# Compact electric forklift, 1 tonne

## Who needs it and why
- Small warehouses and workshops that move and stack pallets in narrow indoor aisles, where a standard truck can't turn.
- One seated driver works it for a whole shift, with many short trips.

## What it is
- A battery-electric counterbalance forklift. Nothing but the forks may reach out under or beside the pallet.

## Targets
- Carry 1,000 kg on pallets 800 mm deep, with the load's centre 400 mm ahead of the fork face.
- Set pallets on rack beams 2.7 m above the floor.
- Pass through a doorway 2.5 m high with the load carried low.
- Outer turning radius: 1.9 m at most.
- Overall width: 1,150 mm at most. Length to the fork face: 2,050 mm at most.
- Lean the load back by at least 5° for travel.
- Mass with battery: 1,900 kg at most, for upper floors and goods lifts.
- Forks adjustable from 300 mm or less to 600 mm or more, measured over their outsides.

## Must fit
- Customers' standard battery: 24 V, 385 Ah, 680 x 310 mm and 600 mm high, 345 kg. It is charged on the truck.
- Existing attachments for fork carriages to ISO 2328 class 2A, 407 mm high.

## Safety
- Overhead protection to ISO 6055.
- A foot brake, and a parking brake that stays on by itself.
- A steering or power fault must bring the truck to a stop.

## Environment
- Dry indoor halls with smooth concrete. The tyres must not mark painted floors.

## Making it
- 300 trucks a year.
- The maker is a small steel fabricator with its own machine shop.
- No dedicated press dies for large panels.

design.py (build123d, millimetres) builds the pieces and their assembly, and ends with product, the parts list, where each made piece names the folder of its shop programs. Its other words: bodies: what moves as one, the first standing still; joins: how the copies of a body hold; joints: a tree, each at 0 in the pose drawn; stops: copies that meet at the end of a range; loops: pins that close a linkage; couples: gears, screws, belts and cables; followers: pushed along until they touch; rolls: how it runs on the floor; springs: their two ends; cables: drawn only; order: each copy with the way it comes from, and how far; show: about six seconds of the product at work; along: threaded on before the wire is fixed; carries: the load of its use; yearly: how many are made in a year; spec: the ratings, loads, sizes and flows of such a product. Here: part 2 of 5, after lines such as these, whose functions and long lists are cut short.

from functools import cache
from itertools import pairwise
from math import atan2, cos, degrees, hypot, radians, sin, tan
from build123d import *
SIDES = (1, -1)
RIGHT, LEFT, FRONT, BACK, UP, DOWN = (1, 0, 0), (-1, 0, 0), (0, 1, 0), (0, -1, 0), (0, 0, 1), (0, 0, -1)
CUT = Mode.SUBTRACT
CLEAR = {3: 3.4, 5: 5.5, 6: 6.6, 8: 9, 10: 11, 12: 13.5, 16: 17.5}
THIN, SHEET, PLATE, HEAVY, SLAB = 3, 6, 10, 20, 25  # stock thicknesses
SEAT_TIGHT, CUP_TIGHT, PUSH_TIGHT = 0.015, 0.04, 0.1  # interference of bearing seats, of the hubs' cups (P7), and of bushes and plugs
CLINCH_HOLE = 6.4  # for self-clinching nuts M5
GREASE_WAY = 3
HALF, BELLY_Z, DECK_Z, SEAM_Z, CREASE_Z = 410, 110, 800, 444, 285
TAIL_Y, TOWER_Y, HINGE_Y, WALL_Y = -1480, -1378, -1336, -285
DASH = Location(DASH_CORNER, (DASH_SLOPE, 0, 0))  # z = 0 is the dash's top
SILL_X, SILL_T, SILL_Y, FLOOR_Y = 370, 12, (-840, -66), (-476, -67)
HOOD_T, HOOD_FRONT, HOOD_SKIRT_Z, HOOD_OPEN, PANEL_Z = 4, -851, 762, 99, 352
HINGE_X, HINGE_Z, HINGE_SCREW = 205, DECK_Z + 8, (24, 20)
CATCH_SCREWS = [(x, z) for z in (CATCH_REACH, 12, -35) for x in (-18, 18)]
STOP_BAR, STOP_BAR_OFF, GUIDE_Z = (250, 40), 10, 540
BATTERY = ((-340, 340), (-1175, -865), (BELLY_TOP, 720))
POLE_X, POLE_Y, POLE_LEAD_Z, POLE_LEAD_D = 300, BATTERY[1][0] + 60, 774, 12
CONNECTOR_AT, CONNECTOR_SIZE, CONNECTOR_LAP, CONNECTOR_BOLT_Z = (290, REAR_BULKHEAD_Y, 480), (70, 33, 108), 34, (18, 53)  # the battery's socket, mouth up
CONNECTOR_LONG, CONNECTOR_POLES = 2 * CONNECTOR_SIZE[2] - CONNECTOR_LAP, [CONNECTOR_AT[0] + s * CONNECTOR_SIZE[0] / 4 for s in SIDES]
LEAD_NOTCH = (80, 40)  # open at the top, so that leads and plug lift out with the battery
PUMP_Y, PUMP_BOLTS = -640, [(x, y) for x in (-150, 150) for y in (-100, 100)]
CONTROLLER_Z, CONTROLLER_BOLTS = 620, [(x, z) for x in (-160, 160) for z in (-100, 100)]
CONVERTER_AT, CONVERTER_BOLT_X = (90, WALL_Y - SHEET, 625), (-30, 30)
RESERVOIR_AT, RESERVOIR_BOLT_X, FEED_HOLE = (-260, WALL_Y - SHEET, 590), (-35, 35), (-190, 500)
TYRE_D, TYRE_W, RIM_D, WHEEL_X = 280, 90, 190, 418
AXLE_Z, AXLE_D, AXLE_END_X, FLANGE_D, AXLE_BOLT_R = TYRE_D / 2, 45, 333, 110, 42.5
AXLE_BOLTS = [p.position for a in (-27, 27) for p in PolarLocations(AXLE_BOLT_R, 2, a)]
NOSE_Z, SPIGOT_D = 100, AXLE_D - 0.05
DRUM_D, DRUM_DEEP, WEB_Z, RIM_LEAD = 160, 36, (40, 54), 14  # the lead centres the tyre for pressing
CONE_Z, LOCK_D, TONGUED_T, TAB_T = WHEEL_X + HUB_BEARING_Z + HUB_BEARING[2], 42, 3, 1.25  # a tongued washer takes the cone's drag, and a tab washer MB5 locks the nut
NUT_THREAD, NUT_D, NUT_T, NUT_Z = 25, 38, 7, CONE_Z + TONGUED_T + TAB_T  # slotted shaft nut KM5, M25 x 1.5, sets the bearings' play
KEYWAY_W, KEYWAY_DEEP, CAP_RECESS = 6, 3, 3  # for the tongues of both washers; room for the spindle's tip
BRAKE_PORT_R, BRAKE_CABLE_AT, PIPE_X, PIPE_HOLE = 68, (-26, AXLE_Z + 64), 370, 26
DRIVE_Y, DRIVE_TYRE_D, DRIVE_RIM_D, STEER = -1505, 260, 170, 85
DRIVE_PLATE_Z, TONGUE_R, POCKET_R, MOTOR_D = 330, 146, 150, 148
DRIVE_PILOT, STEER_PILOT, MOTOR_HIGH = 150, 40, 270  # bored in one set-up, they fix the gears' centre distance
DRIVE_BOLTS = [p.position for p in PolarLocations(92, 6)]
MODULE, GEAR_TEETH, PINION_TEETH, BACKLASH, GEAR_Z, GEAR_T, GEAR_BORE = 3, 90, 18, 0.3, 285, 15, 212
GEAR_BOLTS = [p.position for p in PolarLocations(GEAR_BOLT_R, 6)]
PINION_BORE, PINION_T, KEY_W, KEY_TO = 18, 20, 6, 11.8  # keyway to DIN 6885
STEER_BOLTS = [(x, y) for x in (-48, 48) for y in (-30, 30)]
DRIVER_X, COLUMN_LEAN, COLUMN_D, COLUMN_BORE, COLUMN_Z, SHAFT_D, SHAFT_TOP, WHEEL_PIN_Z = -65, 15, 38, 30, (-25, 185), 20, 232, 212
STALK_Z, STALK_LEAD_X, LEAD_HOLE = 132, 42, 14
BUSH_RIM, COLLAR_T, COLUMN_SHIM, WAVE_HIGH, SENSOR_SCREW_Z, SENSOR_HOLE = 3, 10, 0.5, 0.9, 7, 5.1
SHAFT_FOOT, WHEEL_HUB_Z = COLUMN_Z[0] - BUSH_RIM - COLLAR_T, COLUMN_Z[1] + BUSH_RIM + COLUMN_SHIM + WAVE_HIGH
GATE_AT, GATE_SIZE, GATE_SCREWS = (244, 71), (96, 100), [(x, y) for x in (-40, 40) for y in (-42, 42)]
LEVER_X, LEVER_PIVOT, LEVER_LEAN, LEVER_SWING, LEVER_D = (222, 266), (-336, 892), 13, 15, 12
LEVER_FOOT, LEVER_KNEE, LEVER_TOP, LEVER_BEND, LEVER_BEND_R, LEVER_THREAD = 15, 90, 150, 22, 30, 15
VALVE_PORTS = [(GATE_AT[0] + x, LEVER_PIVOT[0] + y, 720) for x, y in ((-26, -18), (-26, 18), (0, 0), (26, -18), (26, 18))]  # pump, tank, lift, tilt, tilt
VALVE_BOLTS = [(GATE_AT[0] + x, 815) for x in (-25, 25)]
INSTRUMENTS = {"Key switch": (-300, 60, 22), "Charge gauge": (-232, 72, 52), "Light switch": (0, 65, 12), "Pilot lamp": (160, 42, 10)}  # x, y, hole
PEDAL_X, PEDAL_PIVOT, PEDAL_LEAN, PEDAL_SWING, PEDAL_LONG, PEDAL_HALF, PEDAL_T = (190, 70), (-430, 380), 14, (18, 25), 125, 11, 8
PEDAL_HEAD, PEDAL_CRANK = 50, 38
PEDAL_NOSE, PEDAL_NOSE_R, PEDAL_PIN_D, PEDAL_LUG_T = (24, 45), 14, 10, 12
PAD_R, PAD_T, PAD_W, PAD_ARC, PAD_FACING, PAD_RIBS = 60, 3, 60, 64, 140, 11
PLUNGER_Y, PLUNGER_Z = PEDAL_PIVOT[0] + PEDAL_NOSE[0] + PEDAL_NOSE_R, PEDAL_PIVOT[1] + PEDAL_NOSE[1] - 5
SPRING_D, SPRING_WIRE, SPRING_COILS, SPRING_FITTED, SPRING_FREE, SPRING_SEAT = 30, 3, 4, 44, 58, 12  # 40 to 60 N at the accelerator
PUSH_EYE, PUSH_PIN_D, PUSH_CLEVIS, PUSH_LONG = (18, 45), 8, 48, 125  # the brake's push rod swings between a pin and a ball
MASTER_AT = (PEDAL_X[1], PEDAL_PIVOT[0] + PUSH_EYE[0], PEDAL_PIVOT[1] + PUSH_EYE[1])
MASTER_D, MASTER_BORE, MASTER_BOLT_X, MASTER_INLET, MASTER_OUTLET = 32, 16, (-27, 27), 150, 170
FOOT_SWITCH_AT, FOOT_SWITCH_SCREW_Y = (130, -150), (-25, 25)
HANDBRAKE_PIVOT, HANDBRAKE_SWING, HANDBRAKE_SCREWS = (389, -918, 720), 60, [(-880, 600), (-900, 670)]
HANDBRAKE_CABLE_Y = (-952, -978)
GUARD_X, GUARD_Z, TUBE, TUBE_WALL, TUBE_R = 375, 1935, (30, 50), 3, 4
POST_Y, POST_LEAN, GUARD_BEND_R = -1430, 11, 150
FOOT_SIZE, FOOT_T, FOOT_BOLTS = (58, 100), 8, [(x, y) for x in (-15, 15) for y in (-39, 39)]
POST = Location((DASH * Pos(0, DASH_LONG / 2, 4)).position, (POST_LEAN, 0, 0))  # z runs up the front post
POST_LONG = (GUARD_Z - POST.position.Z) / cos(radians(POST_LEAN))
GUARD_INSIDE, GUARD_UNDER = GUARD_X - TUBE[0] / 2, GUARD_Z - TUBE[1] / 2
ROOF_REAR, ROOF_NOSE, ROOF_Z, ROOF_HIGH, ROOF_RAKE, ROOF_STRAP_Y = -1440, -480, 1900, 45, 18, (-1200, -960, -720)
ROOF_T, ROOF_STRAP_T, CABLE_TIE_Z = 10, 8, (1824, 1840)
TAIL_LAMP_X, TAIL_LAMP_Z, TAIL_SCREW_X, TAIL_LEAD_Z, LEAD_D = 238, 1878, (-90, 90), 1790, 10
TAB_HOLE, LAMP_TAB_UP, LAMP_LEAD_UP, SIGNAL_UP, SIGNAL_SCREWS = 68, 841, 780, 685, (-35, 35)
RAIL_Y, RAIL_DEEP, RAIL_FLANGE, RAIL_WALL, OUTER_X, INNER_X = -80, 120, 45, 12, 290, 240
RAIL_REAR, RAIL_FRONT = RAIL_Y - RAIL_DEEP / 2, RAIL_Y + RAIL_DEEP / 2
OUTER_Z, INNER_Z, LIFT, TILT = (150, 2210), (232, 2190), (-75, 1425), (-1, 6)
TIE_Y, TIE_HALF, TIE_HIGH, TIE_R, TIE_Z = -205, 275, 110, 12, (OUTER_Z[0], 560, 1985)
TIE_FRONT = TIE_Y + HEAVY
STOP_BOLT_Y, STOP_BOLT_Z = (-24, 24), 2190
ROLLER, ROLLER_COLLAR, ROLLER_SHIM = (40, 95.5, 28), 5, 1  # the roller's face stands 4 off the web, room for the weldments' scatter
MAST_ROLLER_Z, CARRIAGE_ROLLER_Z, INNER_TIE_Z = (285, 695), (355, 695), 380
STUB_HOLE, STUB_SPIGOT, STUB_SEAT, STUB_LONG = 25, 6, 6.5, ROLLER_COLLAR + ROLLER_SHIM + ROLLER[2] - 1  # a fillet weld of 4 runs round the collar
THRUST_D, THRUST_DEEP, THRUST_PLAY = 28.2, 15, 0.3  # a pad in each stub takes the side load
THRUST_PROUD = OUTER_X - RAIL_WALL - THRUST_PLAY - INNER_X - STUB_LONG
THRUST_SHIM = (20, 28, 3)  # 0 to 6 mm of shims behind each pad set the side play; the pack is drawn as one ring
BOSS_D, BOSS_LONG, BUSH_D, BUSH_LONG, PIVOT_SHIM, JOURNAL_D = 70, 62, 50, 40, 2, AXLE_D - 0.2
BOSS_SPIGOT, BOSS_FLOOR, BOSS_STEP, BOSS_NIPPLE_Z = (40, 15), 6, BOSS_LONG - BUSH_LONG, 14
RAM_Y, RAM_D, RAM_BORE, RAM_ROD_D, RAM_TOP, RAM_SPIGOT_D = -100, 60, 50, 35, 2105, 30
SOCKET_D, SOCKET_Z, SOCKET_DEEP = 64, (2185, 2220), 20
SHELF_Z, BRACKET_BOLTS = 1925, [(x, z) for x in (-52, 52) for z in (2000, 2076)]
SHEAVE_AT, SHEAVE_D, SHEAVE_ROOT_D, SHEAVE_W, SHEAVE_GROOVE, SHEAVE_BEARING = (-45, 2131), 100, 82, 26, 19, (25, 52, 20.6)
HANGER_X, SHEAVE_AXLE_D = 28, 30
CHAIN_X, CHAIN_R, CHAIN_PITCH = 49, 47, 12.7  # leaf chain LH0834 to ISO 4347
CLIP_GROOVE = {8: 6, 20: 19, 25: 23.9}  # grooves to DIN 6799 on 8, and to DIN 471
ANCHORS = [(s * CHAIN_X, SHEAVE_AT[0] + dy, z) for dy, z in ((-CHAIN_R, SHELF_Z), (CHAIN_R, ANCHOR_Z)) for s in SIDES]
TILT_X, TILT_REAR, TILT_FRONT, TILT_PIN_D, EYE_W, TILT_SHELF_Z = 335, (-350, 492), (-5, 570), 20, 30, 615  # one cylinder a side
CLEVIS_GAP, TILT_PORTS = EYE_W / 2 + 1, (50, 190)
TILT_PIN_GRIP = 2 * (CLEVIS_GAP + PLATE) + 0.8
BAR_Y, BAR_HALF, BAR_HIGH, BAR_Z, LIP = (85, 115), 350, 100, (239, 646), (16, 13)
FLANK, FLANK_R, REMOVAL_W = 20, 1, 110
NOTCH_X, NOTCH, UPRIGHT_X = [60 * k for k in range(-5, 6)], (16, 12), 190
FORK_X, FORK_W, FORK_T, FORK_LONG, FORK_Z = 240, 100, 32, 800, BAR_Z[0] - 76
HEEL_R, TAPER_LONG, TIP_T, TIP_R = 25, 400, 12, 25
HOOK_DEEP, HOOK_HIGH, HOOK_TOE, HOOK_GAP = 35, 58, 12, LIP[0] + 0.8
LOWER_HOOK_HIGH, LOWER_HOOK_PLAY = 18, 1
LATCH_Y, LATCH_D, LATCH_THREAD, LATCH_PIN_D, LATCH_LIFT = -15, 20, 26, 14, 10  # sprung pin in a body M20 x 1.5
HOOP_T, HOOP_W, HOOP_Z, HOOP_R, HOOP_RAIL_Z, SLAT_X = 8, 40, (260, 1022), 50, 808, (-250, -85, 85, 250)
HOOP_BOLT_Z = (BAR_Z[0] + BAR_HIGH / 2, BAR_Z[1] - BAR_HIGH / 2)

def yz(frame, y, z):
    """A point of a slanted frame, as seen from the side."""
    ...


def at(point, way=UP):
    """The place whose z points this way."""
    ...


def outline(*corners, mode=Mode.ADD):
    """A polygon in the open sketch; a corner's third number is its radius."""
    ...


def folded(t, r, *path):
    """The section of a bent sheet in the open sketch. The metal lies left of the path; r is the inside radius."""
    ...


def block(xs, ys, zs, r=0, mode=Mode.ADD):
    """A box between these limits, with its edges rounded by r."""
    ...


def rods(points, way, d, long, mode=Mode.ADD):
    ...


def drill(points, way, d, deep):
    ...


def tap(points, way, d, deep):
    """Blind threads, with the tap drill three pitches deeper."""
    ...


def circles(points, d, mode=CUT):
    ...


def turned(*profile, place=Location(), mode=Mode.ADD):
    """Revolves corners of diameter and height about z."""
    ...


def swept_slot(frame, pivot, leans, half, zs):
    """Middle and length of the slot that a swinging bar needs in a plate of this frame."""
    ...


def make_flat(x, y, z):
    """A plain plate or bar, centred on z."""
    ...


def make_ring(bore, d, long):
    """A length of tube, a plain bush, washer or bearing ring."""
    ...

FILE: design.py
def make_column_tube():
    with BuildPart() as tube:
        add(make_ring(COLUMN_BORE, COLUMN_D, COLUMN_Z[1] - COLUMN_Z[0]))
        drill([(0, 0, SENSOR_SCREW_Z)], RIGHT, SENSOR_HOLE, COLUMN_D)  # the sensor's screw enters here
    return tube.part

def make_steering_shaft():
    with BuildPart() as shaft:
        rods([(0, 0, SHAFT_FOOT)], UP, SHAFT_D, SHAFT_TOP - SHAFT_FOOT)
        drill([(-SHAFT_D, 0, WHEEL_PIN_Z)], RIGHT, 6, 2 * SHAFT_D)
        drill([(-SHAFT_D, 0, SHAFT_FOOT + COLLAR_T / 2)], RIGHT, 4, 2 * SHAFT_D)
    return shaft.part


def make_gate_plate():
    middle, long = swept_slot(DASH, LEVER_PIVOT, (LEVER_LEAN - LEVER_SWING, LEVER_LEAN + LEVER_SWING), LEVER_D / 2, (0, THIN))
    with BuildPart() as gate:
        with BuildSketch():
            RectangleRounded(*GATE_SIZE, 4)
            with Locations(*[(x - GATE_AT[0], middle - GATE_AT[1]) for x in LEVER_X]):
                SlotOverall(long, LEVER_D + 3, rotation=90, mode=CUT)  # its ends stop the lever
            circles(GATE_SCREWS, CLEAR[5])
        extrude(amount=THIN)
    return gate.part


def lever_top(bend):
    return Pos(0, 0, LEVER_KNEE) * Rot(0, -bend, 0) * Pos(0, 0, LEVER_TOP)


def make_lift_lever():
    with BuildPart() as lever:
        with BuildLine():
            FilletPolyline((0, 0, LEVER_FOOT), (0, 0, LEVER_KNEE), lever_top(LEVER_BEND).position, radius=LEVER_BEND_R)
        with BuildSketch(Plane.XY.offset(LEVER_FOOT)):
            Circle(LEVER_D / 2)
        sweep()
    return lever.part


def make_tilt_lever():
    with BuildPart() as lever:
        rods([(0, 0, LEVER_FOOT)], UP, LEVER_D, LEVER_KNEE + LEVER_TOP - LEVER_FOOT)
    return lever.part


PEDAL_KNEE = Vector(0, PEDAL_LONG).rotate(Axis.Z, -PEDAL_LEAN)
PAD_CENTRE = PEDAL_KNEE + Vector(0, PEDAL_HEAD).rotate(Axis.Z, PEDAL_CRANK) - Vector(PAD_R, 0).rotate(Axis.Z, PAD_FACING)


def make_pedal_arm():
    with BuildPart() as arm:
        with BuildSketch(Plane.YZ):
            with Locations(PEDAL_KNEE):
                Rectangle(2 * PEDAL_HALF, PEDAL_HEAD + 10, rotation=PEDAL_CRANK, align=(Align.CENTER, Align.MIN))
            circles([PAD_CENTRE], 2 * PAD_R, Mode.INTERSECT)
            SlotCenterPoint(PEDAL_KNEE / 2, PEDAL_KNEE, 2 * PEDAL_HALF)
            circles([(0, 0), PEDAL_NOSE], 2 * PEDAL_NOSE_R, Mode.ADD)
            Circle(PEDAL_PIN_D / 2 + 0.15, mode=CUT)
            circles([PUSH_EYE], PUSH_PIN_D + 0.3)
        extrude(amount=PEDAL_T / 2, both=True)
    return arm.part


def make_pedal_pad():
    with BuildPart() as pad:
        with BuildSketch(Plane.XZ):
            with Locations((PAD_R + PAD_T / 2, 0)):
                Rectangle(PAD_T, PAD_W)
        revolve(axis=Axis.Z, revolution_arc=PAD_ARC)
    return pad.part


def make_pedal_spring():
    return make_ring(SPRING_D - 2 * SPRING_WIRE, SPRING_D, SPRING_FITTED)


# Overhead guard

def tube_section():
    RectangleRounded(*TUBE, TUBE_R)
    RectangleRounded(TUBE[0] - 2 * TUBE_WALL, TUBE[1] - 2 * TUBE_WALL, TUBE_R - TUBE_WALL, mode=CUT)


def make_tube(long):
    with BuildPart() as tube:
        with BuildSketch():
            tube_section()
        extrude(amount=long)
    return tube.part


def make_rear_post():
    with BuildPart() as post:
        add(make_tube(GUARD_UNDER - DECK_Z - 2))
        drill([(-TUBE[0] / 2, 0, TAIL_LEAD_Z - DECK_Z - 2)], RIGHT, LEAD_D, TUBE_WALL)
    return post.part


def make_rear_tube():
    return make_tube(2 * GUARD_INSIDE)


def make_guard_tube():
    """Front post and roof side in one."""
    with BuildPart() as tube:
        with BuildLine():
            FilletPolyline(POST.position, (POST * Pos(0, 0, POST_LONG)).position, (0, TAIL_Y, GUARD_Z), radius=GUARD_BEND_R)
        with BuildSketch(Plane(POST)):
            tube_section()
        sweep()
        with Locations(POST):
            drill([(0, TUBE[1] / 2, SIGNAL_UP + z) for z in SIGNAL_SCREWS], BACK, 3, TUBE_WALL)
            drill([(0, TUBE[1] / 2, z) for z in (SIGNAL_UP, LAMP_LEAD_UP)], BACK, LEAD_D, TUBE_WALL)
    return tube.part


def make_guard_foot():
    with BuildPart() as foot:
        with BuildSketch():
            RectangleRounded(*FOOT_SIZE, 4)
            RectangleRounded(TUBE[0] + 0.1, TUBE[1] + 1.6, 2, mode=CUT)
            circles(FOOT_BOLTS, CLEAR[8])
        extrude(amount=FOOT_T)
    return foot.part


def make_roof_bar():
    with BuildPart() as bar:
        with BuildSketch(Plane.YZ):
            outline((ROOF_REAR, 0), (ROOF_NOSE, 0), (ROOF_NOSE + ROOF_HIGH * tan(radians(ROOF_RAKE)), ROOF_HIGH), (ROOF_REAR, ROOF_HIGH))
        extrude(amount=ROOF_T / 2, both=True)
    return bar.part


def make_roof_front():
    return make_flat(2 * GUARD_INSIDE, ROOF_T, 50)


def make_roof_strap():
    return make_flat(2 * GUARD_INSIDE, 30, ROOF_STRAP_T)


def make_tail_bracket():
    with BuildPart() as bracket:
        block((TAIL_LAMP_X - GUARD_INSIDE, GUARD_INSIDE - TAIL_LAMP_X), (0, THIN), (-32, GUARD_UNDER - TAIL_LAMP_Z))
        drill([(x, 0, 0) for x in TAIL_SCREW_X], FRONT, CLEAR[5], THIN)
    return bracket.part

def make_lamp_bracket():
    """Its leg lies on the leaning post; z = 0 is its top."""
    with BuildPart() as bracket:
        with BuildSketch(Plane.YZ):
            folded(SHEET, 10, (TAB_HOLE + 14, 0), (0, 0), yz(Rot(POST_LEAN, 0, 0), 0, -45))
        extrude(amount=11, both=True)
        drill([(0, TAB_HOLE, 0)], DOWN, CLEAR[8], SHEET)
    return bracket.part


def make_mirror_tab():
    with BuildPart() as tab:
        with BuildSketch():
            outline((-12, 0), (12, 0), (12, TAB_HOLE + 14, 8), (-12, TAB_HOLE + 14, 8))
            circles([(0, TAB_HOLE)], CLEAR[8])
        extrude(amount=SHEET)
    return tab.part


# Mast

def make_channel(long):
    """The web's back is at y = 0 and the flanges point to +y."""
    with BuildPart() as rail:
        block((-RAIL_DEEP / 2, RAIL_DEEP / 2), (0, RAIL_FLANGE), (0, long))
        block((RAIL_WALL - RAIL_DEEP / 2, RAIL_DEEP / 2 - RAIL_WALL), (RAIL_WALL, RAIL_FLANGE), (0, long), mode=CUT)
    return rail.part


def make_outer_rail():
    with BuildPart() as rail:
        add(make_channel(OUTER_Z[1] - OUTER_Z[0]))
        drill([(x, 0, STOP_BOLT_Z - OUTER_Z[0]) for x in STOP_BOLT_Y], FRONT, CLEAR[8], RAIL_WALL)
    return rail.part


def make_inner_rail():
    """The stubs' seats are blind: the carriage's pads slide on the other face of the web."""
    with BuildPart() as rail:
        add(make_channel(INNER_Z[1] - INNER_Z[0]))
        drill([(0, 0, z - INNER_Z[0]) for z in MAST_ROLLER_Z], FRONT, STUB_HOLE, STUB_SEAT)
    return rail.part


def make_mast_tie():
    with BuildPart() as tie:
        block((-TIE_HALF, TIE_HALF), (TIE_Y, TIE_FRONT), (0, TIE_HIGH))
        fillet(tie.edges().filter_by(Axis.Z).group_by(Axis.Y)[0], TIE_R)
        drill([(x, TIE_Y, z - TIE_Z[2]) for x, z in BRACKET_BOLTS], FRONT, CLEAR[12], HEAVY)
    return tie.part


def make_tie_leg():
    return make_flat(HEAVY, RAIL_REAR - TIE_FRONT, TIE_HIGH)


def make_mast_foot():
    with BuildPart() as foot:
        with BuildSketch():
            outline((-OUTER_X, TIE_Y - 10, 25), (OUTER_X, TIE_Y - 10, 25), (OUTER_X, RAIL_FRONT + 10, 5), (-OUTER_X, RAIL_FRONT + 10, 5))
            circles([(0, RAM_Y)], RAM_SPIGOT_D + 0.5)
        extrude(amount=-SLAB)
    return foot.part


def make_pivot_lug():
    with BuildPart() as lug:
        with BuildSketch(Plane.YZ):
            outline((RAIL_REAR + 12, -10, 8), (-5, NOSE_Z - AXLE_Z, 40), (42, NOSE_Z - AXLE_Z, 40), (42, 30, 40), (RAIL_FRONT - 12, 150, 10), (RAIL_REAR + 12, 150, 8))
            Circle(BOSS_SPIGOT[0] / 2 + 0.15, mode=CUT)
        extrude(amount=HEAVY / 2, both=True)
    return lug.part


def make_pivot_boss():
    """Grease is pumped into the room behind the bush, and leaves past the shim. The two seats are bored in line after welding"""
    (spigot, long), room = BOSS_SPIGOT, BUSH_D - 4
    with BuildPart() as boss:
        turned((0, -long), (spigot, -long), (spigot, 0), (BOSS_D, 0), (BOSS_D, BOSS_LONG - 1), (BOSS_D - 2, BOSS_LONG), (BUSH_D + 2, BOSS_LONG), (BUSH_D, BOSS_LONG - 1),
               (BUSH_D, BOSS_STEP), (room, BOSS_STEP), (room, BOSS_FLOOR), (0, BOSS_FLOOR))
        drill([(0, 0, BOSS_NIPPLE_Z)], FRONT, 6, BOSS_D)
    return boss.part


def make_tilt_shelf():
    wide = TILT_X + CLEVIS_GAP + PLATE + 6 - OUTER_X
    with BuildPart() as shelf:
        with BuildSketch():
            outline((0, RAIL_REAR), (wide, RAIL_REAR + 70, 30), (wide, 40, 25), (0, 40))
        extrude(amount=SLAB / 2, both=True)
    return shelf.part


def make_tilt_lug():
    high = TILT_SHELF_Z - TILT_FRONT[1]
    with BuildPart() as lug:
        with BuildSketch(Plane.YZ):
            outline((-27, 0), (27, 0), (27, high), (-27, high))
            Circle(27)
            Circle(TILT_PIN_D / 2 + 0.15, mode=CUT)
        extrude(amount=PLATE / 2, both=True)
    return lug.part


def make_tilt_pin():
    d, grip = TILT_PIN_D, TILT_PIN_GRIP
    with BuildPart() as pin:
        turned((0, 4), (d + 8, 4), (d + 8, 0), (d, 0), (d, -grip), (CLIP_GROOVE[d], -grip), (CLIP_GROOVE[d], -grip - 1.3), (d, -grip - 1.3), (d, -grip - 4), (d - 2, -grip - 5), (0, -grip - 5))
        tap([(0, 0, 4)], DOWN, 6, 8)  # grease nipple, and the way from it into the cylinder's eye
        drill([(0, 0, 4)], DOWN, GREASE_WAY, grip / 2 + 4)
        drill([(-d, 0, -grip / 2)], RIGHT, GREASE_WAY, 2 * d)
    return pin.part


def make_stop_block():
    with BuildPart() as stop:
        block((-42, 42), (RAIL_WALL, RAIL_WALL + HEAVY), (-18, 18))
        drill([(x, RAIL_WALL, 0) for x in STOP_BOLT_Y], FRONT, 8, HEAVY)
    return stop.part


def make_bracket_back():
    with BuildPart() as back:
        block((-80, 80), (TIE_FRONT, TIE_FRONT + HEAVY), (SHELF_Z - 15, TIE_Z[2] + TIE_HIGH))
        drill([(x, TIE_FRONT, z) for x, z in BRACKET_BOLTS], FRONT, 12, HEAVY)
    return back.part


def make_bracket_shelf():
    """Steadies the lift cylinder and anchors the chains"""
    rear = TIE_FRONT + HEAVY
    with BuildPart() as shelf:
        with BuildSketch():
            outline((-80, rear), (80, rear), (80, RAM_Y + 50, 25), (-80, RAM_Y + 50, 25))
            circles([(0, RAM_Y)], RAM_D + 3)
            circles([a[:2] for a in ANCHORS[:2]], CLEAR[12])
        extrude(amount=HEAVY)
    return shelf.part


def make_mast_head():
    waist, ear = RAM_Y - 20, INNER_X - RAIL_FLANGE - 10
    with BuildPart() as head:
        with BuildSketch():
            outline((-INNER_X, RAIL_FRONT), (-INNER_X, RAIL_REAR), (-ear, RAIL_REAR), (20 - ear, waist), (ear - 20, waist), (ear, RAIL_REAR), (INNER_X, RAIL_REAR), (INNER_X, RAIL_FRONT))
            circles([(0, RAM_Y)], SOCKET_D + 0.1)
        extrude(amount=SLAB)
    return head.part


def make_rod_socket():
    high, bore = SOCKET_Z[1] - SOCKET_Z[0], RAM_ROD_D + 0.4
    with BuildPart() as socket:
        turned((bore, 0), (SOCKET_D, 0), (SOCKET_D, high - 1), (SOCKET_D - 2, high), (CLEAR[12], high), (CLEAR[12], SOCKET_DEEP), (bore, SOCKET_DEEP))
    return socket.part


def make_inner_tie():
    return make_flat(2 * INNER_X - 20, PLATE, TIE_HIGH)


def make_sheave_hanger():
    high = INNER_Z[1] - SHEAVE_AT[1]
    with BuildPart() as hanger:
        with BuildSketch(Plane.YZ):
            outline((-25, high), (-25, high - 10), (-27, 10), (-27, -32, 20), (32, -32, 25), (32, 10, 20), (RAIL_FRONT - SHEAVE_AT[0], high))
            Circle(SHEAVE_AXLE_D / 2 + 0.15, mode=CUT)
        extrude(amount=PLATE / 2, both=True)
    return hanger.part


def make_sheave_axle():
    d, _, wide = SHEAVE_BEARING
    seat, clip = CHAIN_X - wide / 2, CHAIN_X + wide / 2
    end = [(SHEAVE_AXLE_D, seat), (d, seat), (d, clip), (CLIP_GROOVE[d], clip), (CLIP_GROOVE[d], clip + 1.3), (d, clip + 1.3), (d, clip + 4), (d - 2, clip + 5), (0, clip + 5)]
    with BuildPart() as axle:
        turned(*[(a, -z) for a, z in end[::-1]], *end)
    return axle.part


def make_sheave():
    w, g, (_, bore, wide) = SHEAVE_W / 2, SHEAVE_GROOVE / 2, SHEAVE_BEARING
    with BuildPart() as sheave:
        turned((bore - 6, -w), (SHEAVE_D, -w), (SHEAVE_D, -g), (SHEAVE_ROOT_D, -g), (SHEAVE_ROOT_D, g), (SHEAVE_D, g), (SHEAVE_D, w),
               (bore - SEAT_TIGHT, w), (bore - SEAT_TIGHT, -wide / 2), (bore - 6, -wide / 2))
    return sheave.part


def make_roller_stub():
    d, top, spigot = ROLLER[0], STUB_LONG, STUB_HOLE - 0.1
    seat = d + 2 * SEAT_TIGHT
    with BuildPart() as stub:
        turned((0, -STUB_SPIGOT), (spigot, -STUB_SPIGOT), (spigot, 0), (d + 10, 0), (d + 10, ROLLER_COLLAR), (seat, ROLLER_COLLAR), (seat, top - 1), (d - 2, top),
               (THRUST_D, top), (THRUST_D, top - THRUST_DEEP), (0, top - THRUST_DEEP))
    return stub.part


def make_thrust_pad():
    """Stands proud of the roller and slides on the rail's web. A screw in its M8 thread jacks it out for shimming"""
    d, back = THRUST_D + 0.08, THRUST_SHIM[2] - THRUST_DEEP
    return make_revolved((8, back), (d - 1, back), (d, back + 0.5), (d, THRUST_PROUD), (8, THRUST_PROUD))


# Carriage and forks

def make_carriage_upright():
    low, high = CARRIAGE_ROLLER_Z[0] - 42, CARRIAGE_ROLLER_Z[1] + 42
    with BuildPart() as upright:
        with BuildSketch(Plane.YZ):
            outline((RAIL_Y - 42, low, 30), (0, low, 30), (BAR_Y[0], BAR_Z[0] + 30), (BAR_Y[0], BAR_Z[1] - 30), (0, high, 30), (RAIL_Y - 42, high, 30))
            circles([(RAIL_Y, z) for z in CARRIAGE_ROLLER_Z], STUB_HOLE)
        extrude(amount=HEAVY / 2, both=True)
    return upright.part


def make_lipped_bar():
    """The fork face is y = 0 and the lip's top z = 0."""
    thick, (wide, high) = BAR_Y[1] - BAR_Y[0], LIP
    with BuildPart() as bar:
        with BuildSketch(Plane.YZ):
            outline((0, 0), (-wide, 0), (-wide - high * tan(radians(FLANK)), -high, FLANK_R), (-thick, -high), (-thick, -BAR_HIGH), (0, -BAR_HIGH))
        extrude(amount=BAR_HALF, both=True)
        for s in SIDES:
            tap([(s * BAR_HALF, -thick / 2, -BAR_HIGH / 2)], (-s, 0, 0), 10, 22)
    return bar.part


def make_carriage_bar():
    with BuildPart() as bar:
        add(make_lipped_bar())
        with Locations(*[(x, 0, 0) for x in NOTCH_X]):
            block((-NOTCH[0] / 2, NOTCH[0] / 2), (BAR_Y[0] - BAR_Y[1], 0), (-NOTCH[1], 0), mode=CUT)
    return bar.part


def make_lower_bar():
    """With the lip piece out, a fork lifts off at the gap in this lip"""
    with BuildPart() as bar:
        add(make_lipped_bar())
        block((-REMOVAL_W / 2, REMOVAL_W / 2), (BAR_Y[0] - BAR_Y[1], 0), (-LIP[1], 0), mode=CUT)
        tap([(0, -LIP[0] / 2, -LIP[1])], DOWN, 8, 16)
    return bar.part


def make_lip_piece():
    """Closes the lower lip's gap; the head of its bolt stops the forks"""
    wide, high = LIP
    with BuildPart() as piece:
        with BuildSketch(Plane.YZ):
            outline((0, 0), (-wide, 0), (-wide - high * tan(radians(FLANK)), -high), (0, -high))
        extrude(amount=(REMOVAL_W - 1) / 2, both=True)
        drill([(0, -wide / 2, 0)], DOWN, CLEAR[8], high)
    return piece.part


def make_anchor_plate():
    half = UPRIGHT_X - HEAVY
    with BuildPart() as plate:
        block((-half, half), (RAIL_FRONT - 5, BAR_Y[0]), (0, HEAVY))
        drill([(x, y, 0) for x, y, _ in ANCHORS[2:]], UP, CLEAR[12], HEAVY)
    return plate.part


def make_fork():
    """The shank's back is y = 0 and the blade's underside z = 0."""
    tip, high = FORK_T + FORK_LONG, BAR_Z[1] + HOOK_HIGH - FORK_Z
    with BuildPart() as fork:
        with BuildSketch(Plane.YZ):
            outline((0, high), (0, 0, HEEL_R + FORK_T), (tip - TAPER_LONG, 0), (tip, FORK_T - TIP_T), (tip, FORK_T), (FORK_T, FORK_T, HEEL_R), (FORK_T, high))
        extrude(amount=FORK_W / 2, both=True)
        fillet(fork.edges().filter_by(Axis.Z).group_by(Axis.Y)[-1], TIP_R)
    return fork.part


def make_hook(high):
    """The welded face is y = 0 and the seat z = 0."""
    with BuildPart() as hook:
        with BuildSketch(Plane.YZ):
            outline((0, 0), (0, high), (-HOOK_DEEP, high), (-HOOK_DEEP, -HOOK_TOE), (-HOOK_GAP - HOOK_TOE * tan(radians(FLANK)), -HOOK_TOE), (-HOOK_GAP, 0, FLANK_R))
        extrude(amount=FORK_W / 2, both=True)
    return hook.part


def make_fork_hook():
    with BuildPart() as hook:
        add(make_hook(HOOK_HIGH))
        drill([(0, LATCH_Y, HOOK_HIGH)], DOWN, LATCH_D, LATCH_THREAD + 3)
        drill([(0, LATCH_Y, HOOK_HIGH)], DOWN, LATCH_D - 1.5, HOOK_HIGH + HOOK_TOE)
    return hook.part


def make_lower_hook():
    return make_hook(LOWER_HOOK_HIGH)


def make_backrest_hoop():
    with BuildPart() as hoop:
        with BuildSketch(Plane.XZ.offset(-BAR_Y[0])):
            x = BAR_HALF + HOOP_T
            folded(HOOP_T, HOOP_R - HOOP_T / 2, (x, HOOP_Z[0]), (x, HOOP_Z[1]), (-x, HOOP_Z[1]), (-x, HOOP_Z[0]))
        extrude(amount=-HOOP_W)
        drill([(-x, sum(BAR_Y) / 2, z) for z in HOOP_BOLT_Z], RIGHT, CLEAR[10], 2 * x)
    return hoop.part


def make_backrest_rail():
    return make_flat(2 * BAR_HALF, 30, SHEET)


def make_backrest_slat():
    return make_flat(SHEET, 30, HOOP_Z[1] - HOOP_T - HOOP_RAIL_Z - SHEET)


def make_battery_stop():
    return make_flat(STOP_BAR[0], PLATE, STOP_BAR[1])


# Bought parts

HEXAGON = {6: (10, 4, 5.2), 8: (13, 5.3, 6.8), 10: (16, 6.4, 8.4), 12: (18, 7.5, 10.8), 16: (24, 10, 14.8)}  # flats, head, nut
BUTTON = {3: (5.7, 1.65), 5: (9.5, 2.75), 6: (10.5, 3.3), 8: (14, 4.4), 10: (17.5, 5.5)}


def make_nut(d, flats=None, high=None):
    with BuildPart() as nut:
        with BuildSketch():
            RegularPolygon((flats or HEXAGON[d][0]) / 2, 6, major_radius=False)
            Circle(d / 2, mode=CUT)
        extrude(amount=high or HEXAGON[d][2])
    return nut.part


def make_lock_nut():
    with BuildPart() as nut:
        add(make_nut(8))
        add(make_ring(8, 12, 9.2))
    return nut.part


def make_clinch_nut():
    return make_revolved((5, 2), (8.7, 2), (8.7, 0), (CLINCH_HOLE, 0), (CLINCH_HOLE, -0.9), (5, -0.9))


def make_axle_nut():
    with BuildPart() as nut:
        add(make_ring(NUT_THREAD, NUT_D, NUT_T))
        with PolarLocations(NUT_D / 2, 4):
            block((-2, 2), (-2.5, 2.5), (0, NUT_T), mode=CUT)
    return nut.part


def make_tongued_washer(d=LOCK_D, t=TONGUED_T, tongue=KEYWAY_W - 0.2):
    with BuildPart() as washer:
        add(make_ring(NUT_THREAD + 0.1, d, t))
        block((-tongue / 2, tongue / 2), (NUT_THREAD / 2 - KEYWAY_DEEP + 0.5, NUT_THREAD / 2 + 1), (0, t))
    return washer.part


def make_tab_washer():
    """One of its 13 tabs is bent into a slot of the nut"""
    root, half, slot = 32, 2.4, NUT_D / 2 - 1.9
    with BuildPart() as washer:
        add(make_tongued_washer(root, TAB_T, 5))
        with PolarLocations(0, 13):
            block((root / 2 - 1, LOCK_D / 2), (-half, half), (0, TAB_T))
        block((slot, slot + TAB_T), (-half, half), (0, 4.5))
        block((slot + TAB_T, LOCK_D / 2), (-half, half), (0, TAB_T), mode=CUT)
    return washer.part


def make_wave_washer():
    rims = [Edge.make_spline([(r * cos(a), r * sin(a), 0.3 + 0.3 * cos(3 * a)) for a in map(radians, range(0, 360, 10))], periodic=True) for r in (10.15, 14)]
    with BuildPart() as washer:
        extrude(Face.make_surface_from_curves(*rims), amount=WAVE_HIGH - 0.6, dir=UP)
    return washer.part


def make_bolt(d, long):
    with BuildPart() as bolt:
        with BuildSketch():
            RegularPolygon(HEXAGON[d][0] / 2, 6, major_radius=False)
        extrude(amount=HEXAGON[d][1])
        rods([(0, 0, 0)], DOWN, d, long)
    return bolt.part


def make_screw(d, long):
    head, high = BUTTON[d]
    with BuildPart() as screw:
        turned((0, -long), (d, -long), (d, 0), (head, 0), (head, 0.3 * high), (0.85 * d, high), (0, high))
        with BuildSketch(Plane.XY.offset(high)):
            RegularPolygon(0.3 * d, 6, major_radius=False)
        extrude(amount=-high / 2, mode=CUT)
    return screw.part


def make_pin(d, long):
    with BuildPart() as pin:
        rods([(0, 0, 0)], UP, d, long)
    return pin.part


def make_revolved(*profile):
    with BuildPart() as part:
        turned(*profile)
    return part.part


def make_set_screw(d, long):
    return make_revolved((0, 0), (d, 0), (d, -long), (0, -long))


def make_circlip(d):
    with BuildPart() as clip:
        add(make_ring(CLIP_GROOVE[d], 1.18 * d, 1.2))
        block((0, d), (-d / 10, d / 10), (0, 1.2), mode=CUT)
    return clip.part


def make_clevis_circlip():
    with BuildPart() as clip:
        add(make_ring(CLIP_GROOVE[PUSH_PIN_D], 12, 0.7))
        block((0, 6), (-2.55, 2.55), (0, 0.7), mode=CUT)
    return clip.part


def make_grease_nipple():
    with BuildPart() as nipple:
        add(make_nut(2, 7, 3))
        turned((2, -5.5), (6, -5.5), (6, 3), (4.9, 4.4), (4.9, 5.8), (6.5, 6.8), (6.5, 7.9), (3.2, 10.5), (0, 10.5), (0, 3), (2, 3))
    return nipple.part


def make_bearing_cup(_, d, __, ___, cup):
    """Its back is z = 0"""
    return make_revolved((d - 12, 0), (d, 0), (d, cup), (d - 12 + cup / 2, cup))


def make_bearing_cone(bore, d, wide, cone, cup):
    """Inner ring, rollers and cage as one"""
    low, race = wide - cone, d - 12.1
    return make_revolved((bore, low), (race + low / 2, low), (race + cup / 2, cup), (bore + 12, wide), (bore, wide))


def make_tyre(d, rim):
    with BuildPart() as tyre:
        turned((rim, 0), (d - 20, 0, 6), (d, 8, 10), (d, TYRE_W - 8, 10), (d - 20, TYRE_W, 6), (rim, TYRE_W))
        for z, turn in ((0, 0), (TYRE_W - 30, 12)):
            with PolarLocations(d / 2, 15, turn):
                block((-9, 5), (-6, 6), (z, z + 30), mode=CUT)
    return tyre.part


def make_drum_brake():
    with BuildPart() as brake:
        add(make_ring(AXLE_D + 1, DRUM_D - 3, 4))
        add(make_ring(DRUM_D - 32, DRUM_D - 1, 28).moved(Pos(0, 0, 4)))  # shoes
        block((-22, 22), (-DRUM_D, DRUM_D), (4, 32), mode=CUT)
        rods([(-26, BRAKE_PORT_R - 4, 15)], RIGHT, 20, 52)  # wheel cylinder
        rods([(0, BRAKE_PORT_R, 8)], DOWN, 10, 34)  # pipe union
        rods([(14, BRAKE_PORT_R + 3, 8)], DOWN, 7, 40)  # bleed screw
        drill(AXLE_BOLTS, UP, CLEAR[10], 4)
    return brake.part

def make_drive_motor():
    z = DRIVE_PLATE_Z
    with BuildPart() as motor:
        turned((130, z - 25), (GEAR_BORE - 2, z - 25), (GEAR_BORE - 2, z), (DRIVE_PILOT - 0.08, z), (DRIVE_PILOT - 0.08, z + 12), (MOTOR_D, z + 14), (MOTOR_D, z + MOTOR_HIGH, 12),
               (0, z + MOTOR_HIGH), (0, z - 12), (150, z - 12), (150, z - 20), (130, z - 20))
        rods([(0, 0, z + MOTOR_HIGH)], UP, 120, 48)  # spring-applied brake
        rods([(0, 0, z + MOTOR_HIGH)], UP, 50, 68)  # encoder
        drill([(p.X, p.Y, z) for p in DRIVE_BOLTS], DOWN, 10, 22)
    return motor.part

def make_drive_gearbox():
    z, axle, side = DRIVE_PLATE_Z, DRIVE_TYRE_D / 2, TYRE_W / 2 + 3
    with BuildPart() as box:
        turned((0, GEAR_Z - 16), (258, GEAR_Z - 16), (258, GEAR_Z), (GEAR_BORE - 0.2, GEAR_Z), (GEAR_BORE - 0.2, z - 26), (129.9, z - 26),
               (129.9, z - 19.95), (149.9, z - 19.95), (149.9, z - 12.05), (0, z - 12.05))
        turned((0, side), (164, side), (164, side + 72, 14), (0, side + 72), place=at((0, 0, axle), RIGHT))
        block((side, side + 56), (-55, 55), (axle, GEAR_Z - 5), 8)
        turned((0, -30), (70, -30), (70, -20), (50, -20), (50, side), (0, side), place=at((0, 0, axle), RIGHT))
        drill([(p.X, p.Y, GEAR_Z) for p in GEAR_BOLTS], DOWN, 8, 16)
    return box.part


def make_drive_wheel():
    return make_revolved((0, 8), (DRIVE_RIM_D - 20, 8), (DRIVE_RIM_D - 16, 0), (DRIVE_RIM_D, 0), (DRIVE_RIM_D, TYRE_W), (50.1, TYRE_W), (50.1, 25.05), (70.1, 25.05), (70.1, 14.95), (0, 14.95))


def make_steering_motor():
    with BuildPart() as motor:
        block((-58, 58), (-42, 42), (0, 10))
        rods([(0, 0, 0)], DOWN, STEER_PILOT - 0.05, 8)
        turned((0, 10), (76, 10), (76, 230, 8), (0, 230))
        drill([(x, y, 0) for x, y in STEER_BOLTS], UP, CLEAR[8], 10)
        drill([(0, 0, -8)], UP, 25.1, 48)
    return motor.part


def make_steering_motor_shaft():
    with BuildPart() as shaft:
        turned((0, 0.5), (PINION_BORE - 0.04, 0.5), (PINION_BORE - 0.04, PINION_T), (25, PINION_T), (25, 105), (0, 105))
        block((0, KEY_TO - 0.3), (0.02 - KEY_W / 2, KEY_W / 2 - 0.02), (2, PINION_T - 2))
        drill([(0, 0, 0)], UP, 6, 18)
    return shaft.part


def make_battery():
    with BuildPart() as battery:
        block(*BATTERY, 6)
        rods([(s * POLE_X, POLE_Y, BATTERY[2][1]) for s in SIDES], UP, 20, 15)
    return battery.part


def make_battery_socket():
    wide, thick, long = CONNECTOR_SIZE
    with BuildPart() as socket:
        block((-wide / 2, wide / 2), (-thick, 0), (0, long), 2)
        block((4 - wide / 2, wide / 2 - 4), (4 - thick, -4), (long - CONNECTOR_LAP, long), mode=CUT)
        drill([(0, 0, z) for z in CONNECTOR_BOLT_Z], BACK, CLEAR[6], thick)
    return socket.part


def make_battery_plug():
    """It is crimped to the battery's leads; the detent of its sprung contacts holds it in the socket"""
    wide, thick, long = CONNECTOR_SIZE
    with BuildPart() as plug:
        block((-wide / 2, wide / 2), (-thick, -1), (long, CONNECTOR_LONG), 2)
        block((4.1 - wide / 2, wide / 2 - 4.1), (4.1 - thick, -4.1), (long - CONNECTOR_LAP, long))
    return plug.part


def make_battery_grommet():
    """Fills the bulkhead's notch against the battery's gas. It is pushed down over the plate's edge, which its lips grip, and the leads are pushed in through its slits"""
    (wide, deep), top = LEAD_NOTCH, DECK_Z - HOOD_T
    with BuildPart() as grommet:
        for rim, start, end in ((5, -3, 0.1), (0, 0.1, PLATE - 0.1), (5, PLATE - 0.1, PLATE + 3)):
            with BuildSketch(Plane.XZ.offset(-start)):
                with Locations((CONNECTOR_AT[0], top)):
                    RectangleRounded(wide + 2 * rim, 2 * (deep + rim), 10 + rim)
            extrude(amount=start - end)
        split(bisect_by=Plane.XY.offset(top - 0.5), keep=Keep.BOTTOM)
        drill([(x, -3, POLE_LEAD_Z) for x in CONNECTOR_POLES], FRONT, POLE_LEAD_D, PLATE + 6)
        for x in CONNECTOR_POLES:
            block((x - 1, x + 1), (-3, PLATE + 3), (POLE_LEAD_Z, top), mode=CUT)
    return grommet.part


def make_pump_unit():
    with BuildPart() as pump:
        block((-170, 170), (-115, 115), (0, SHEET))
        block((-40, 40), (-70, 70), (SHEET, 185))
        rods([(40, 0, 105)], RIGHT, 165, 250)  # tank
        rods([(-40, 0, 105)], LEFT, 130, 220)  # motor
        drill([(x, y, 0) for x, y in PUMP_BOLTS], UP, CLEAR[8], SHEET)
    return pump.part


def make_controller():
    with BuildPart() as controller:
        block((-175, 175), (0, 8), (-115, 115))
        block((-140, 140), (8, 65), (-105, 105))
        block((-130, -50), (18, 58), (105, 130), 3)  # fuse
        rods([(60, 38, 105)], UP, 45, 45)  # main contactor
        drill([(x, 0, z) for x, z in CONTROLLER_BOLTS], FRONT, CLEAR[8], 8)
    return controller.part


def make_converter():
    with BuildPart() as converter:
        block((-50, 50), (-45, 0), (-30, 30), 4)
        rods([(20, -22, -30)], DOWN, 16, 18)
        drill([(x, 0, 0) for x in CONVERTER_BOLT_X], BACK, 6, 14)
    return converter.part


def make_valve():
    y, z = LEVER_PIVOT
    with BuildPart() as valve:
        block((LEVER_X[0] - 22, LEVER_X[1] + 22), (y - 35, WALL_Y - SHEET), (z - 130, z - 22), 3)
        for x in LEVER_X:
            for s in SIDES:
                block((x + s * 10.2, x + s * 16), (y - 10, y + 10), (z - 24, z + 10))
            rods([(x - 16, y, z)], RIGHT, 8, 32)
        rods(VALVE_PORTS, UP, 22, 45)
        drill([(x, WALL_Y - SHEET, z) for x, z in VALVE_BOLTS], BACK, 10, 18)
    return valve.part


def make_lever_socket():
    with BuildPart() as socket:
        block((-10, 10), (-10, 10), (-12, LEVER_FOOT + LEVER_THREAD), 2)
        drill([(-10, 0, 0)], RIGHT, 8.1, 20)
        drill([(0, 0, LEVER_FOOT - 3)], UP, LEVER_D, 30)
    return socket.part


def make_lever_knob():
    z = -LEVER_THREAD
    return make_revolved((LEVER_D, z), (19, z), (28, z + 58, 5), (0, z + 60), (0, 3), (LEVER_D, 3))


def make_steering_wheel():
    hub, rim = WHEEL_HUB_Z, 262
    with BuildPart() as wheel:
        turned((0, hub), (66, hub, 6), (84, hub + 48, 14), (0, hub + 58))
        with BuildSketch(Plane.XZ):  # spoke
            outline((-15, hub + 34), (-15, hub + 55), (-60, rim + 5), (-84, rim + 5), (-84, rim - 5), (-66, rim - 9))
        extrude(amount=20, both=True)
        with BuildSketch(Plane.YZ):
            with Locations((86, rim)):
                Circle(12)
        revolve(axis=Axis.Z)
        turned((0, 0), (20, 0), (26, 26), (50, 54, 14), (42, 76, 10), (0, 76), place=Pos(-63, 0, rim))  # spinner
        drill([(0, 0, hub)], UP, SHAFT_D, SHAFT_TOP + 2 - hub)
        drill([(0, -50, WHEEL_PIN_Z)], FRONT, 6, 100)
    return wheel.part


def make_column_bush():
    return make_revolved((SHAFT_D + 0.15, BUSH_RIM), (36, BUSH_RIM), (36, 0), (COLUMN_BORE + PUSH_TIGHT, 0), (COLUMN_BORE + PUSH_TIGHT, -20), (SHAFT_D + 0.15, -20))


def make_steering_sensor():
    with BuildPart() as sensor:
        turned((0, -22), (48, -22), (48, 12), (COLUMN_D + 0.2, 12), (COLUMN_D + 0.2, -15), (0, -15))
        drill([(0, 0, SENSOR_SCREW_Z)], RIGHT, 5, 24)
    return sensor.part


def make_magnet_collar():
    with BuildPart() as collar:
        add(make_ring(SHAFT_D + 0.1, 32, COLLAR_T))
        drill([(0, -16, COLLAR_T / 2)], FRONT, 4, 32)
    return collar.part


def make_stalk_switch():
    boot = [(d - 5 * (k % 2), 8 + 6 * k) for k, d in enumerate(range(48, 28, -2))]
    with BuildPart() as switch:
        block((-62, 62), (-40, 40), (-21, 21), 3)
        for s in SIDES:
            turned((0, 0), (30, 0), *boot, (22, 70), (22, 100), (25, 104), (25, 148, 5), (0, 148), place=at((s * 52, 0, -6), (s, 0, 0.42)))
        drill([(0, 0, -21)], UP, COLUMN_D + 0.2, 42)
        drill([(0, 0, 0)], FRONT, 6, 40)
    return switch.part


def make_instrument(name):
    d = INSTRUMENTS[name][2]
    tops = {"Key switch": [(30, 0), (28, 9, 2), (0, 9)], "Charge gauge": [(60, 0), (58, 7, 2), (48, 7), (47, 4), (0, 4)],
            "Light switch": [(17, 0), (17, 3), (11, 3), (11, 9), (4, 9), (6, 26, 2), (0, 26)], "Pilot lamp": [(16, 0), (16, 4), (11, 4), (11, 10, 4), (0, 10)]}
    with BuildPart() as instrument:
        turned((0, -40), (d, -40), (d, 0), *tops[name])
        if name == "Key switch":
            block((-4, 4), (-1.2, 1.2), (8, 20))
            rods([(0, -1.2, 28)], FRONT, 24, 2.4)
    return instrument.part


def make_pedal_screw():
    return make_revolved((0, -13), (8, -13), (8, -2.8), (6.25, -2.8), (6.25, 0), (PEDAL_PIN_D, 0), (PEDAL_PIN_D, 10), (16, 10), (16, 17), (0, 17))


def make_horn():
    return make_revolved((0, -16), (8, -16), (8, 0), (24, 0), (24, 12), (90, 18), (90, 34, 4), (0, 38))


def make_emergency_stop():
    return make_revolved((0, -13), (22, -13), (22, 0), (29.5, 0), (29.5, 11), (18, 11), (18, 20), (40, 20), (40, 39, 9), (0, 39))


def make_emergency_contacts():
    with BuildPart() as contacts:
        block((-14.75, 14.75), (-14.75, 14.75), (-19, -13))
        block((-5, 5), (-19, 19), (-47, -19))
    return contacts.part


PLUNGER_LONG = WALL_Y - SHEET - PLUNGER_Y


def make_throttle_sensor():
    """z runs forward from the pedal"""
    mouth = SPRING_SEAT + SPRING_FITTED
    return make_revolved((8.1, mouth), (SPRING_D + 2, mouth), (SPRING_D + 2, PLUNGER_LONG), (8, PLUNGER_LONG), (8, PLUNGER_LONG - 12), (0, PLUNGER_LONG - 12),
                         (0, mouth + 30), (14.1, mouth + 30), (14.1, mouth + 8), (8.1, mouth + 8))


def make_throttle_rod():
    neck = SPRING_SEAT + SPRING_FITTED + 8.5
    return make_revolved((0, 8), (8, 8), (8, neck), (14, neck), (14, neck + 6), (0, neck + 6))


def make_rod_button():
    rim, nose = SPRING_D + 2, SPRING_D - 2 * SPRING_WIRE - 1
    return make_revolved((0, 0), (rim, 0), (rim, SPRING_SEAT), (nose, SPRING_SEAT), (nose, SPRING_SEAT + 4), (8, SPRING_SEAT + 4), (8, 8), (0, 8))


PUSH_SEAT, MASTER_FLANGE = PUSH_CLEVIS + 4, WALL_Y - MASTER_AT[1]


def make_master_cylinder():
    """z runs forward from the pedal's pin, and y down"""
    mouth, lip, bore = PUSH_SEAT + SPRING_FITTED, PUSH_LONG - 9, MASTER_BORE + 0.05
    with BuildPart() as body:
        with BuildSketch(Plane.XY.offset(MASTER_FLANGE)):
            SlotOverall(76, MASTER_D + 8)
            circles([(x, 0) for x in MASTER_BOLT_X], 8)
        extrude(amount=PLATE)
        rods([(0, 0, mouth)], UP, MASTER_D, 88)
        rods([(0, 0, MASTER_INLET)], BACK, 14, 26)
        rods([(0, 0, MASTER_OUTLET)], FRONT, 14, 26)
        turned((0, mouth), (21, mouth), (21, lip - 2), (14, lip - 2), (14, lip), (bore, lip), (bore, lip + 52), (0, lip + 52), mode=CUT)
    return body.part


def make_master_piston():
    z = PUSH_LONG
    with BuildPart() as piston:
        turned((10.5, z - 8), (MASTER_BORE, z - 8), (MASTER_BORE, z + 22), (0, z + 22), (0, z), (10.5, z))
        with Locations((0, 0, z)):
            Sphere(6.05, mode=CUT)
    return piston.part


def make_brake_rod():
    with BuildPart() as rod:
        rods([(0, 0, PUSH_LONG)], DOWN, 8, PUSH_LONG - PUSH_CLEVIS + 14)
        with Locations((0, 0, PUSH_LONG)):
            Sphere(6)
    return rod.part


def make_brake_clevis():
    with BuildPart() as clevis:
        block((-8, 8), (-8, 8), (-10, PUSH_CLEVIS - 12), 2)
        rods([(0, 0, PUSH_CLEVIS)], DOWN, 14, 12)
        block((-4.15, 4.15), (-8, 8), (-10, PUSH_CLEVIS - 16), mode=CUT)
        drill([(0, 0, PUSH_CLEVIS)], DOWN, 8, 16)
        drill([(-8, 0, 0)], RIGHT, PUSH_PIN_D + 0.05, 16)
    return clevis.part


def make_clevis_pin():
    d, root = PUSH_PIN_D, CLIP_GROOVE[PUSH_PIN_D]
    return make_revolved((0, 2), (12, 2), (12, 0), (d, 0), (d, -16.2), (root, -16.2), (root, -17), (d, -17), (d, -19), (0, -19))


def make_spring_seat():
    nose = SPRING_D - 2 * SPRING_WIRE - 1
    return make_revolved((8, PUSH_CLEVIS), (SPRING_D, PUSH_CLEVIS), (SPRING_D, PUSH_SEAT), (nose, PUSH_SEAT), (nose, PUSH_SEAT + 4), (8, PUSH_SEAT + 4))


def make_reservoir():
    with BuildPart() as reservoir:
        turned((0, -45), (9, -45), (9, -35), (50, -35, 6), (50, 35, 6), (36, 35), (36, 38), (44, 38), (44, 52, 3), (0, 52), place=Pos(0, -28, 0))
        block((-45, 45), (-12, 0), (-10, 10), 2)
        drill([(x, 0, 0) for x in RESERVOIR_BOLT_X], BACK, 6, 12)
    return reservoir.part


def make_pedal_rubber():
    r, step = PAD_R + PAD_T, PAD_ARC / PAD_RIBS
    with BuildPart() as rubber:
        with BuildSketch(Plane.XZ):
            with Locations((r + THIN / 2, 0)):
                Rectangle(THIN, PAD_W)
        revolve(axis=Axis.Z, revolution_arc=PAD_ARC)
        with PolarLocations(r + THIN, PAD_RIBS - 1, step, PAD_ARC - step):
            block((-1.2, 1), (-1.2, 1.2), (-PAD_W / 2, PAD_W / 2), mode=CUT)
    return rubber.part


def make_foot_switch():
    with BuildPart() as switch:
        with BuildSketch(Plane.YZ):
            outline((-45, 0), (45, 0), (45, 30, 8), (-45, 16, 6))
        extrude(amount=40, both=True)
        rods([(0, 0, 0)], DOWN, LEAD_HOLE - 2, 15)  # cord grip
        drill([(0, y, 0) for y in FOOT_SWITCH_SCREW_Y], UP, 6, 15)
    return switch.part


def make_handbrake_frame():
    x, y, z = HANDBRAKE_PIVOT
    with BuildPart() as frame:
        for face in (SILL_X, 2 * x - SILL_X - 8):
            with BuildSketch(Plane.YZ.offset(face)):
                outline((y - 14, z + 16, 8), (y + 34, z + 16, 8), (y + 48, z - 40, 20), (-812, 602, 8), (-875, 540, 8), (-905, 585, 6), (-985, 603, 6))
            extrude(amount=8)
        rods([(SILL_X, y, z), (SILL_X, y + 30, z - 17.5), (SILL_X, -950, 640), (SILL_X, -852, 650)], RIGHT, 10, 2 * (x - SILL_X))
        with BuildSketch(Plane.YZ.offset(2 * x - SILL_X)):  # bolt heads
            with Locations((y, z), (y + 30, z - 17.5), (-950, 640), (-852, 650)):
                RegularPolygon(8, 6, major_radius=False)
        extrude(amount=6)
        block((SILL_X, 2 * x - SILL_X), (-988, -940), (596, 606))
        rods([(x, dy, 600) for dy in HANDBRAKE_CABLE_Y], (0, -0.35, -1), 11, 55)  # cable adjusters
        drill([(SILL_X, *p) for p in HANDBRAKE_SCREWS], RIGHT, 8, 8)
    return frame.part


def make_handbrake_lever():
    with BuildPart() as lever:
        block((-10, 10), (-12, 135), (-12.5, 12.5), 3)
        drill([(-10, 0, 0)], RIGHT, 10.1, 20)
    return lever.part


def make_handbrake_grip():
    with BuildPart() as grip:
        block((-15, 15), (122, 232), (-21, 21), 9)
        block((-10, 10), (122, 135), (-12.5, 12.5), mode=CUT)
        with Locations(*[(0, 145 + 11 * k, 0) for k in range(7)]):
            block((13, 15), (0, 5), (-14, 4), mode=CUT)
    return grip.part


def make_grommet(d, deep, rim, high):
    """Its barb snaps out behind a wall this deep."""
    return make_revolved((d - 4, -deep - 3), (d - 1, -deep - 3), (d + 1.5, -deep), (d, -deep), (d, 0), (rim, 0), (rim, high, 0.4 * high), (d - 4, high))


def make_hinge_leaf(moving):
    s, z = (1 if moving else -1), DECK_Z - HINGE_Z
    with BuildPart() as leaf:
        block((-35, 35), (s * 8, s * 30), (z, z + THIN))
        for a, b in [(-14, 14)] if moving else [(-35, -14.3), (14.3, 35)]:
            rods([(a, 0, 0)], RIGHT, 14, b - a)
            block((a, b), (s * 2, s * 9), (z, -2))
        rods([(-34, 0, 0)], RIGHT, 6.1 if moving else 6, 68, CUT if moving else Mode.ADD)
        drill([(k * HINGE_SCREW[0], s * HINGE_SCREW[1], z) for k in SIDES], UP, CLEAR[5], THIN)
    return leaf.part


def catch_plate(zs, screws):
    block((-24, 24), (-9, -6), zs)
    drill([(x, -9, z) for x, z in screws], FRONT, CLEAR[5], THIN)


def make_hood_latch_base():
    with BuildPart() as base:
        catch_plate((-45, 20), CATCH_SCREWS[2:])
        for s in SIDES:
            block((s * 8.2, s * 11.2), (-6, 6), (-7, 7))
        rods([(-9, 0, 0)], RIGHT, 6, 18)
    return base.part
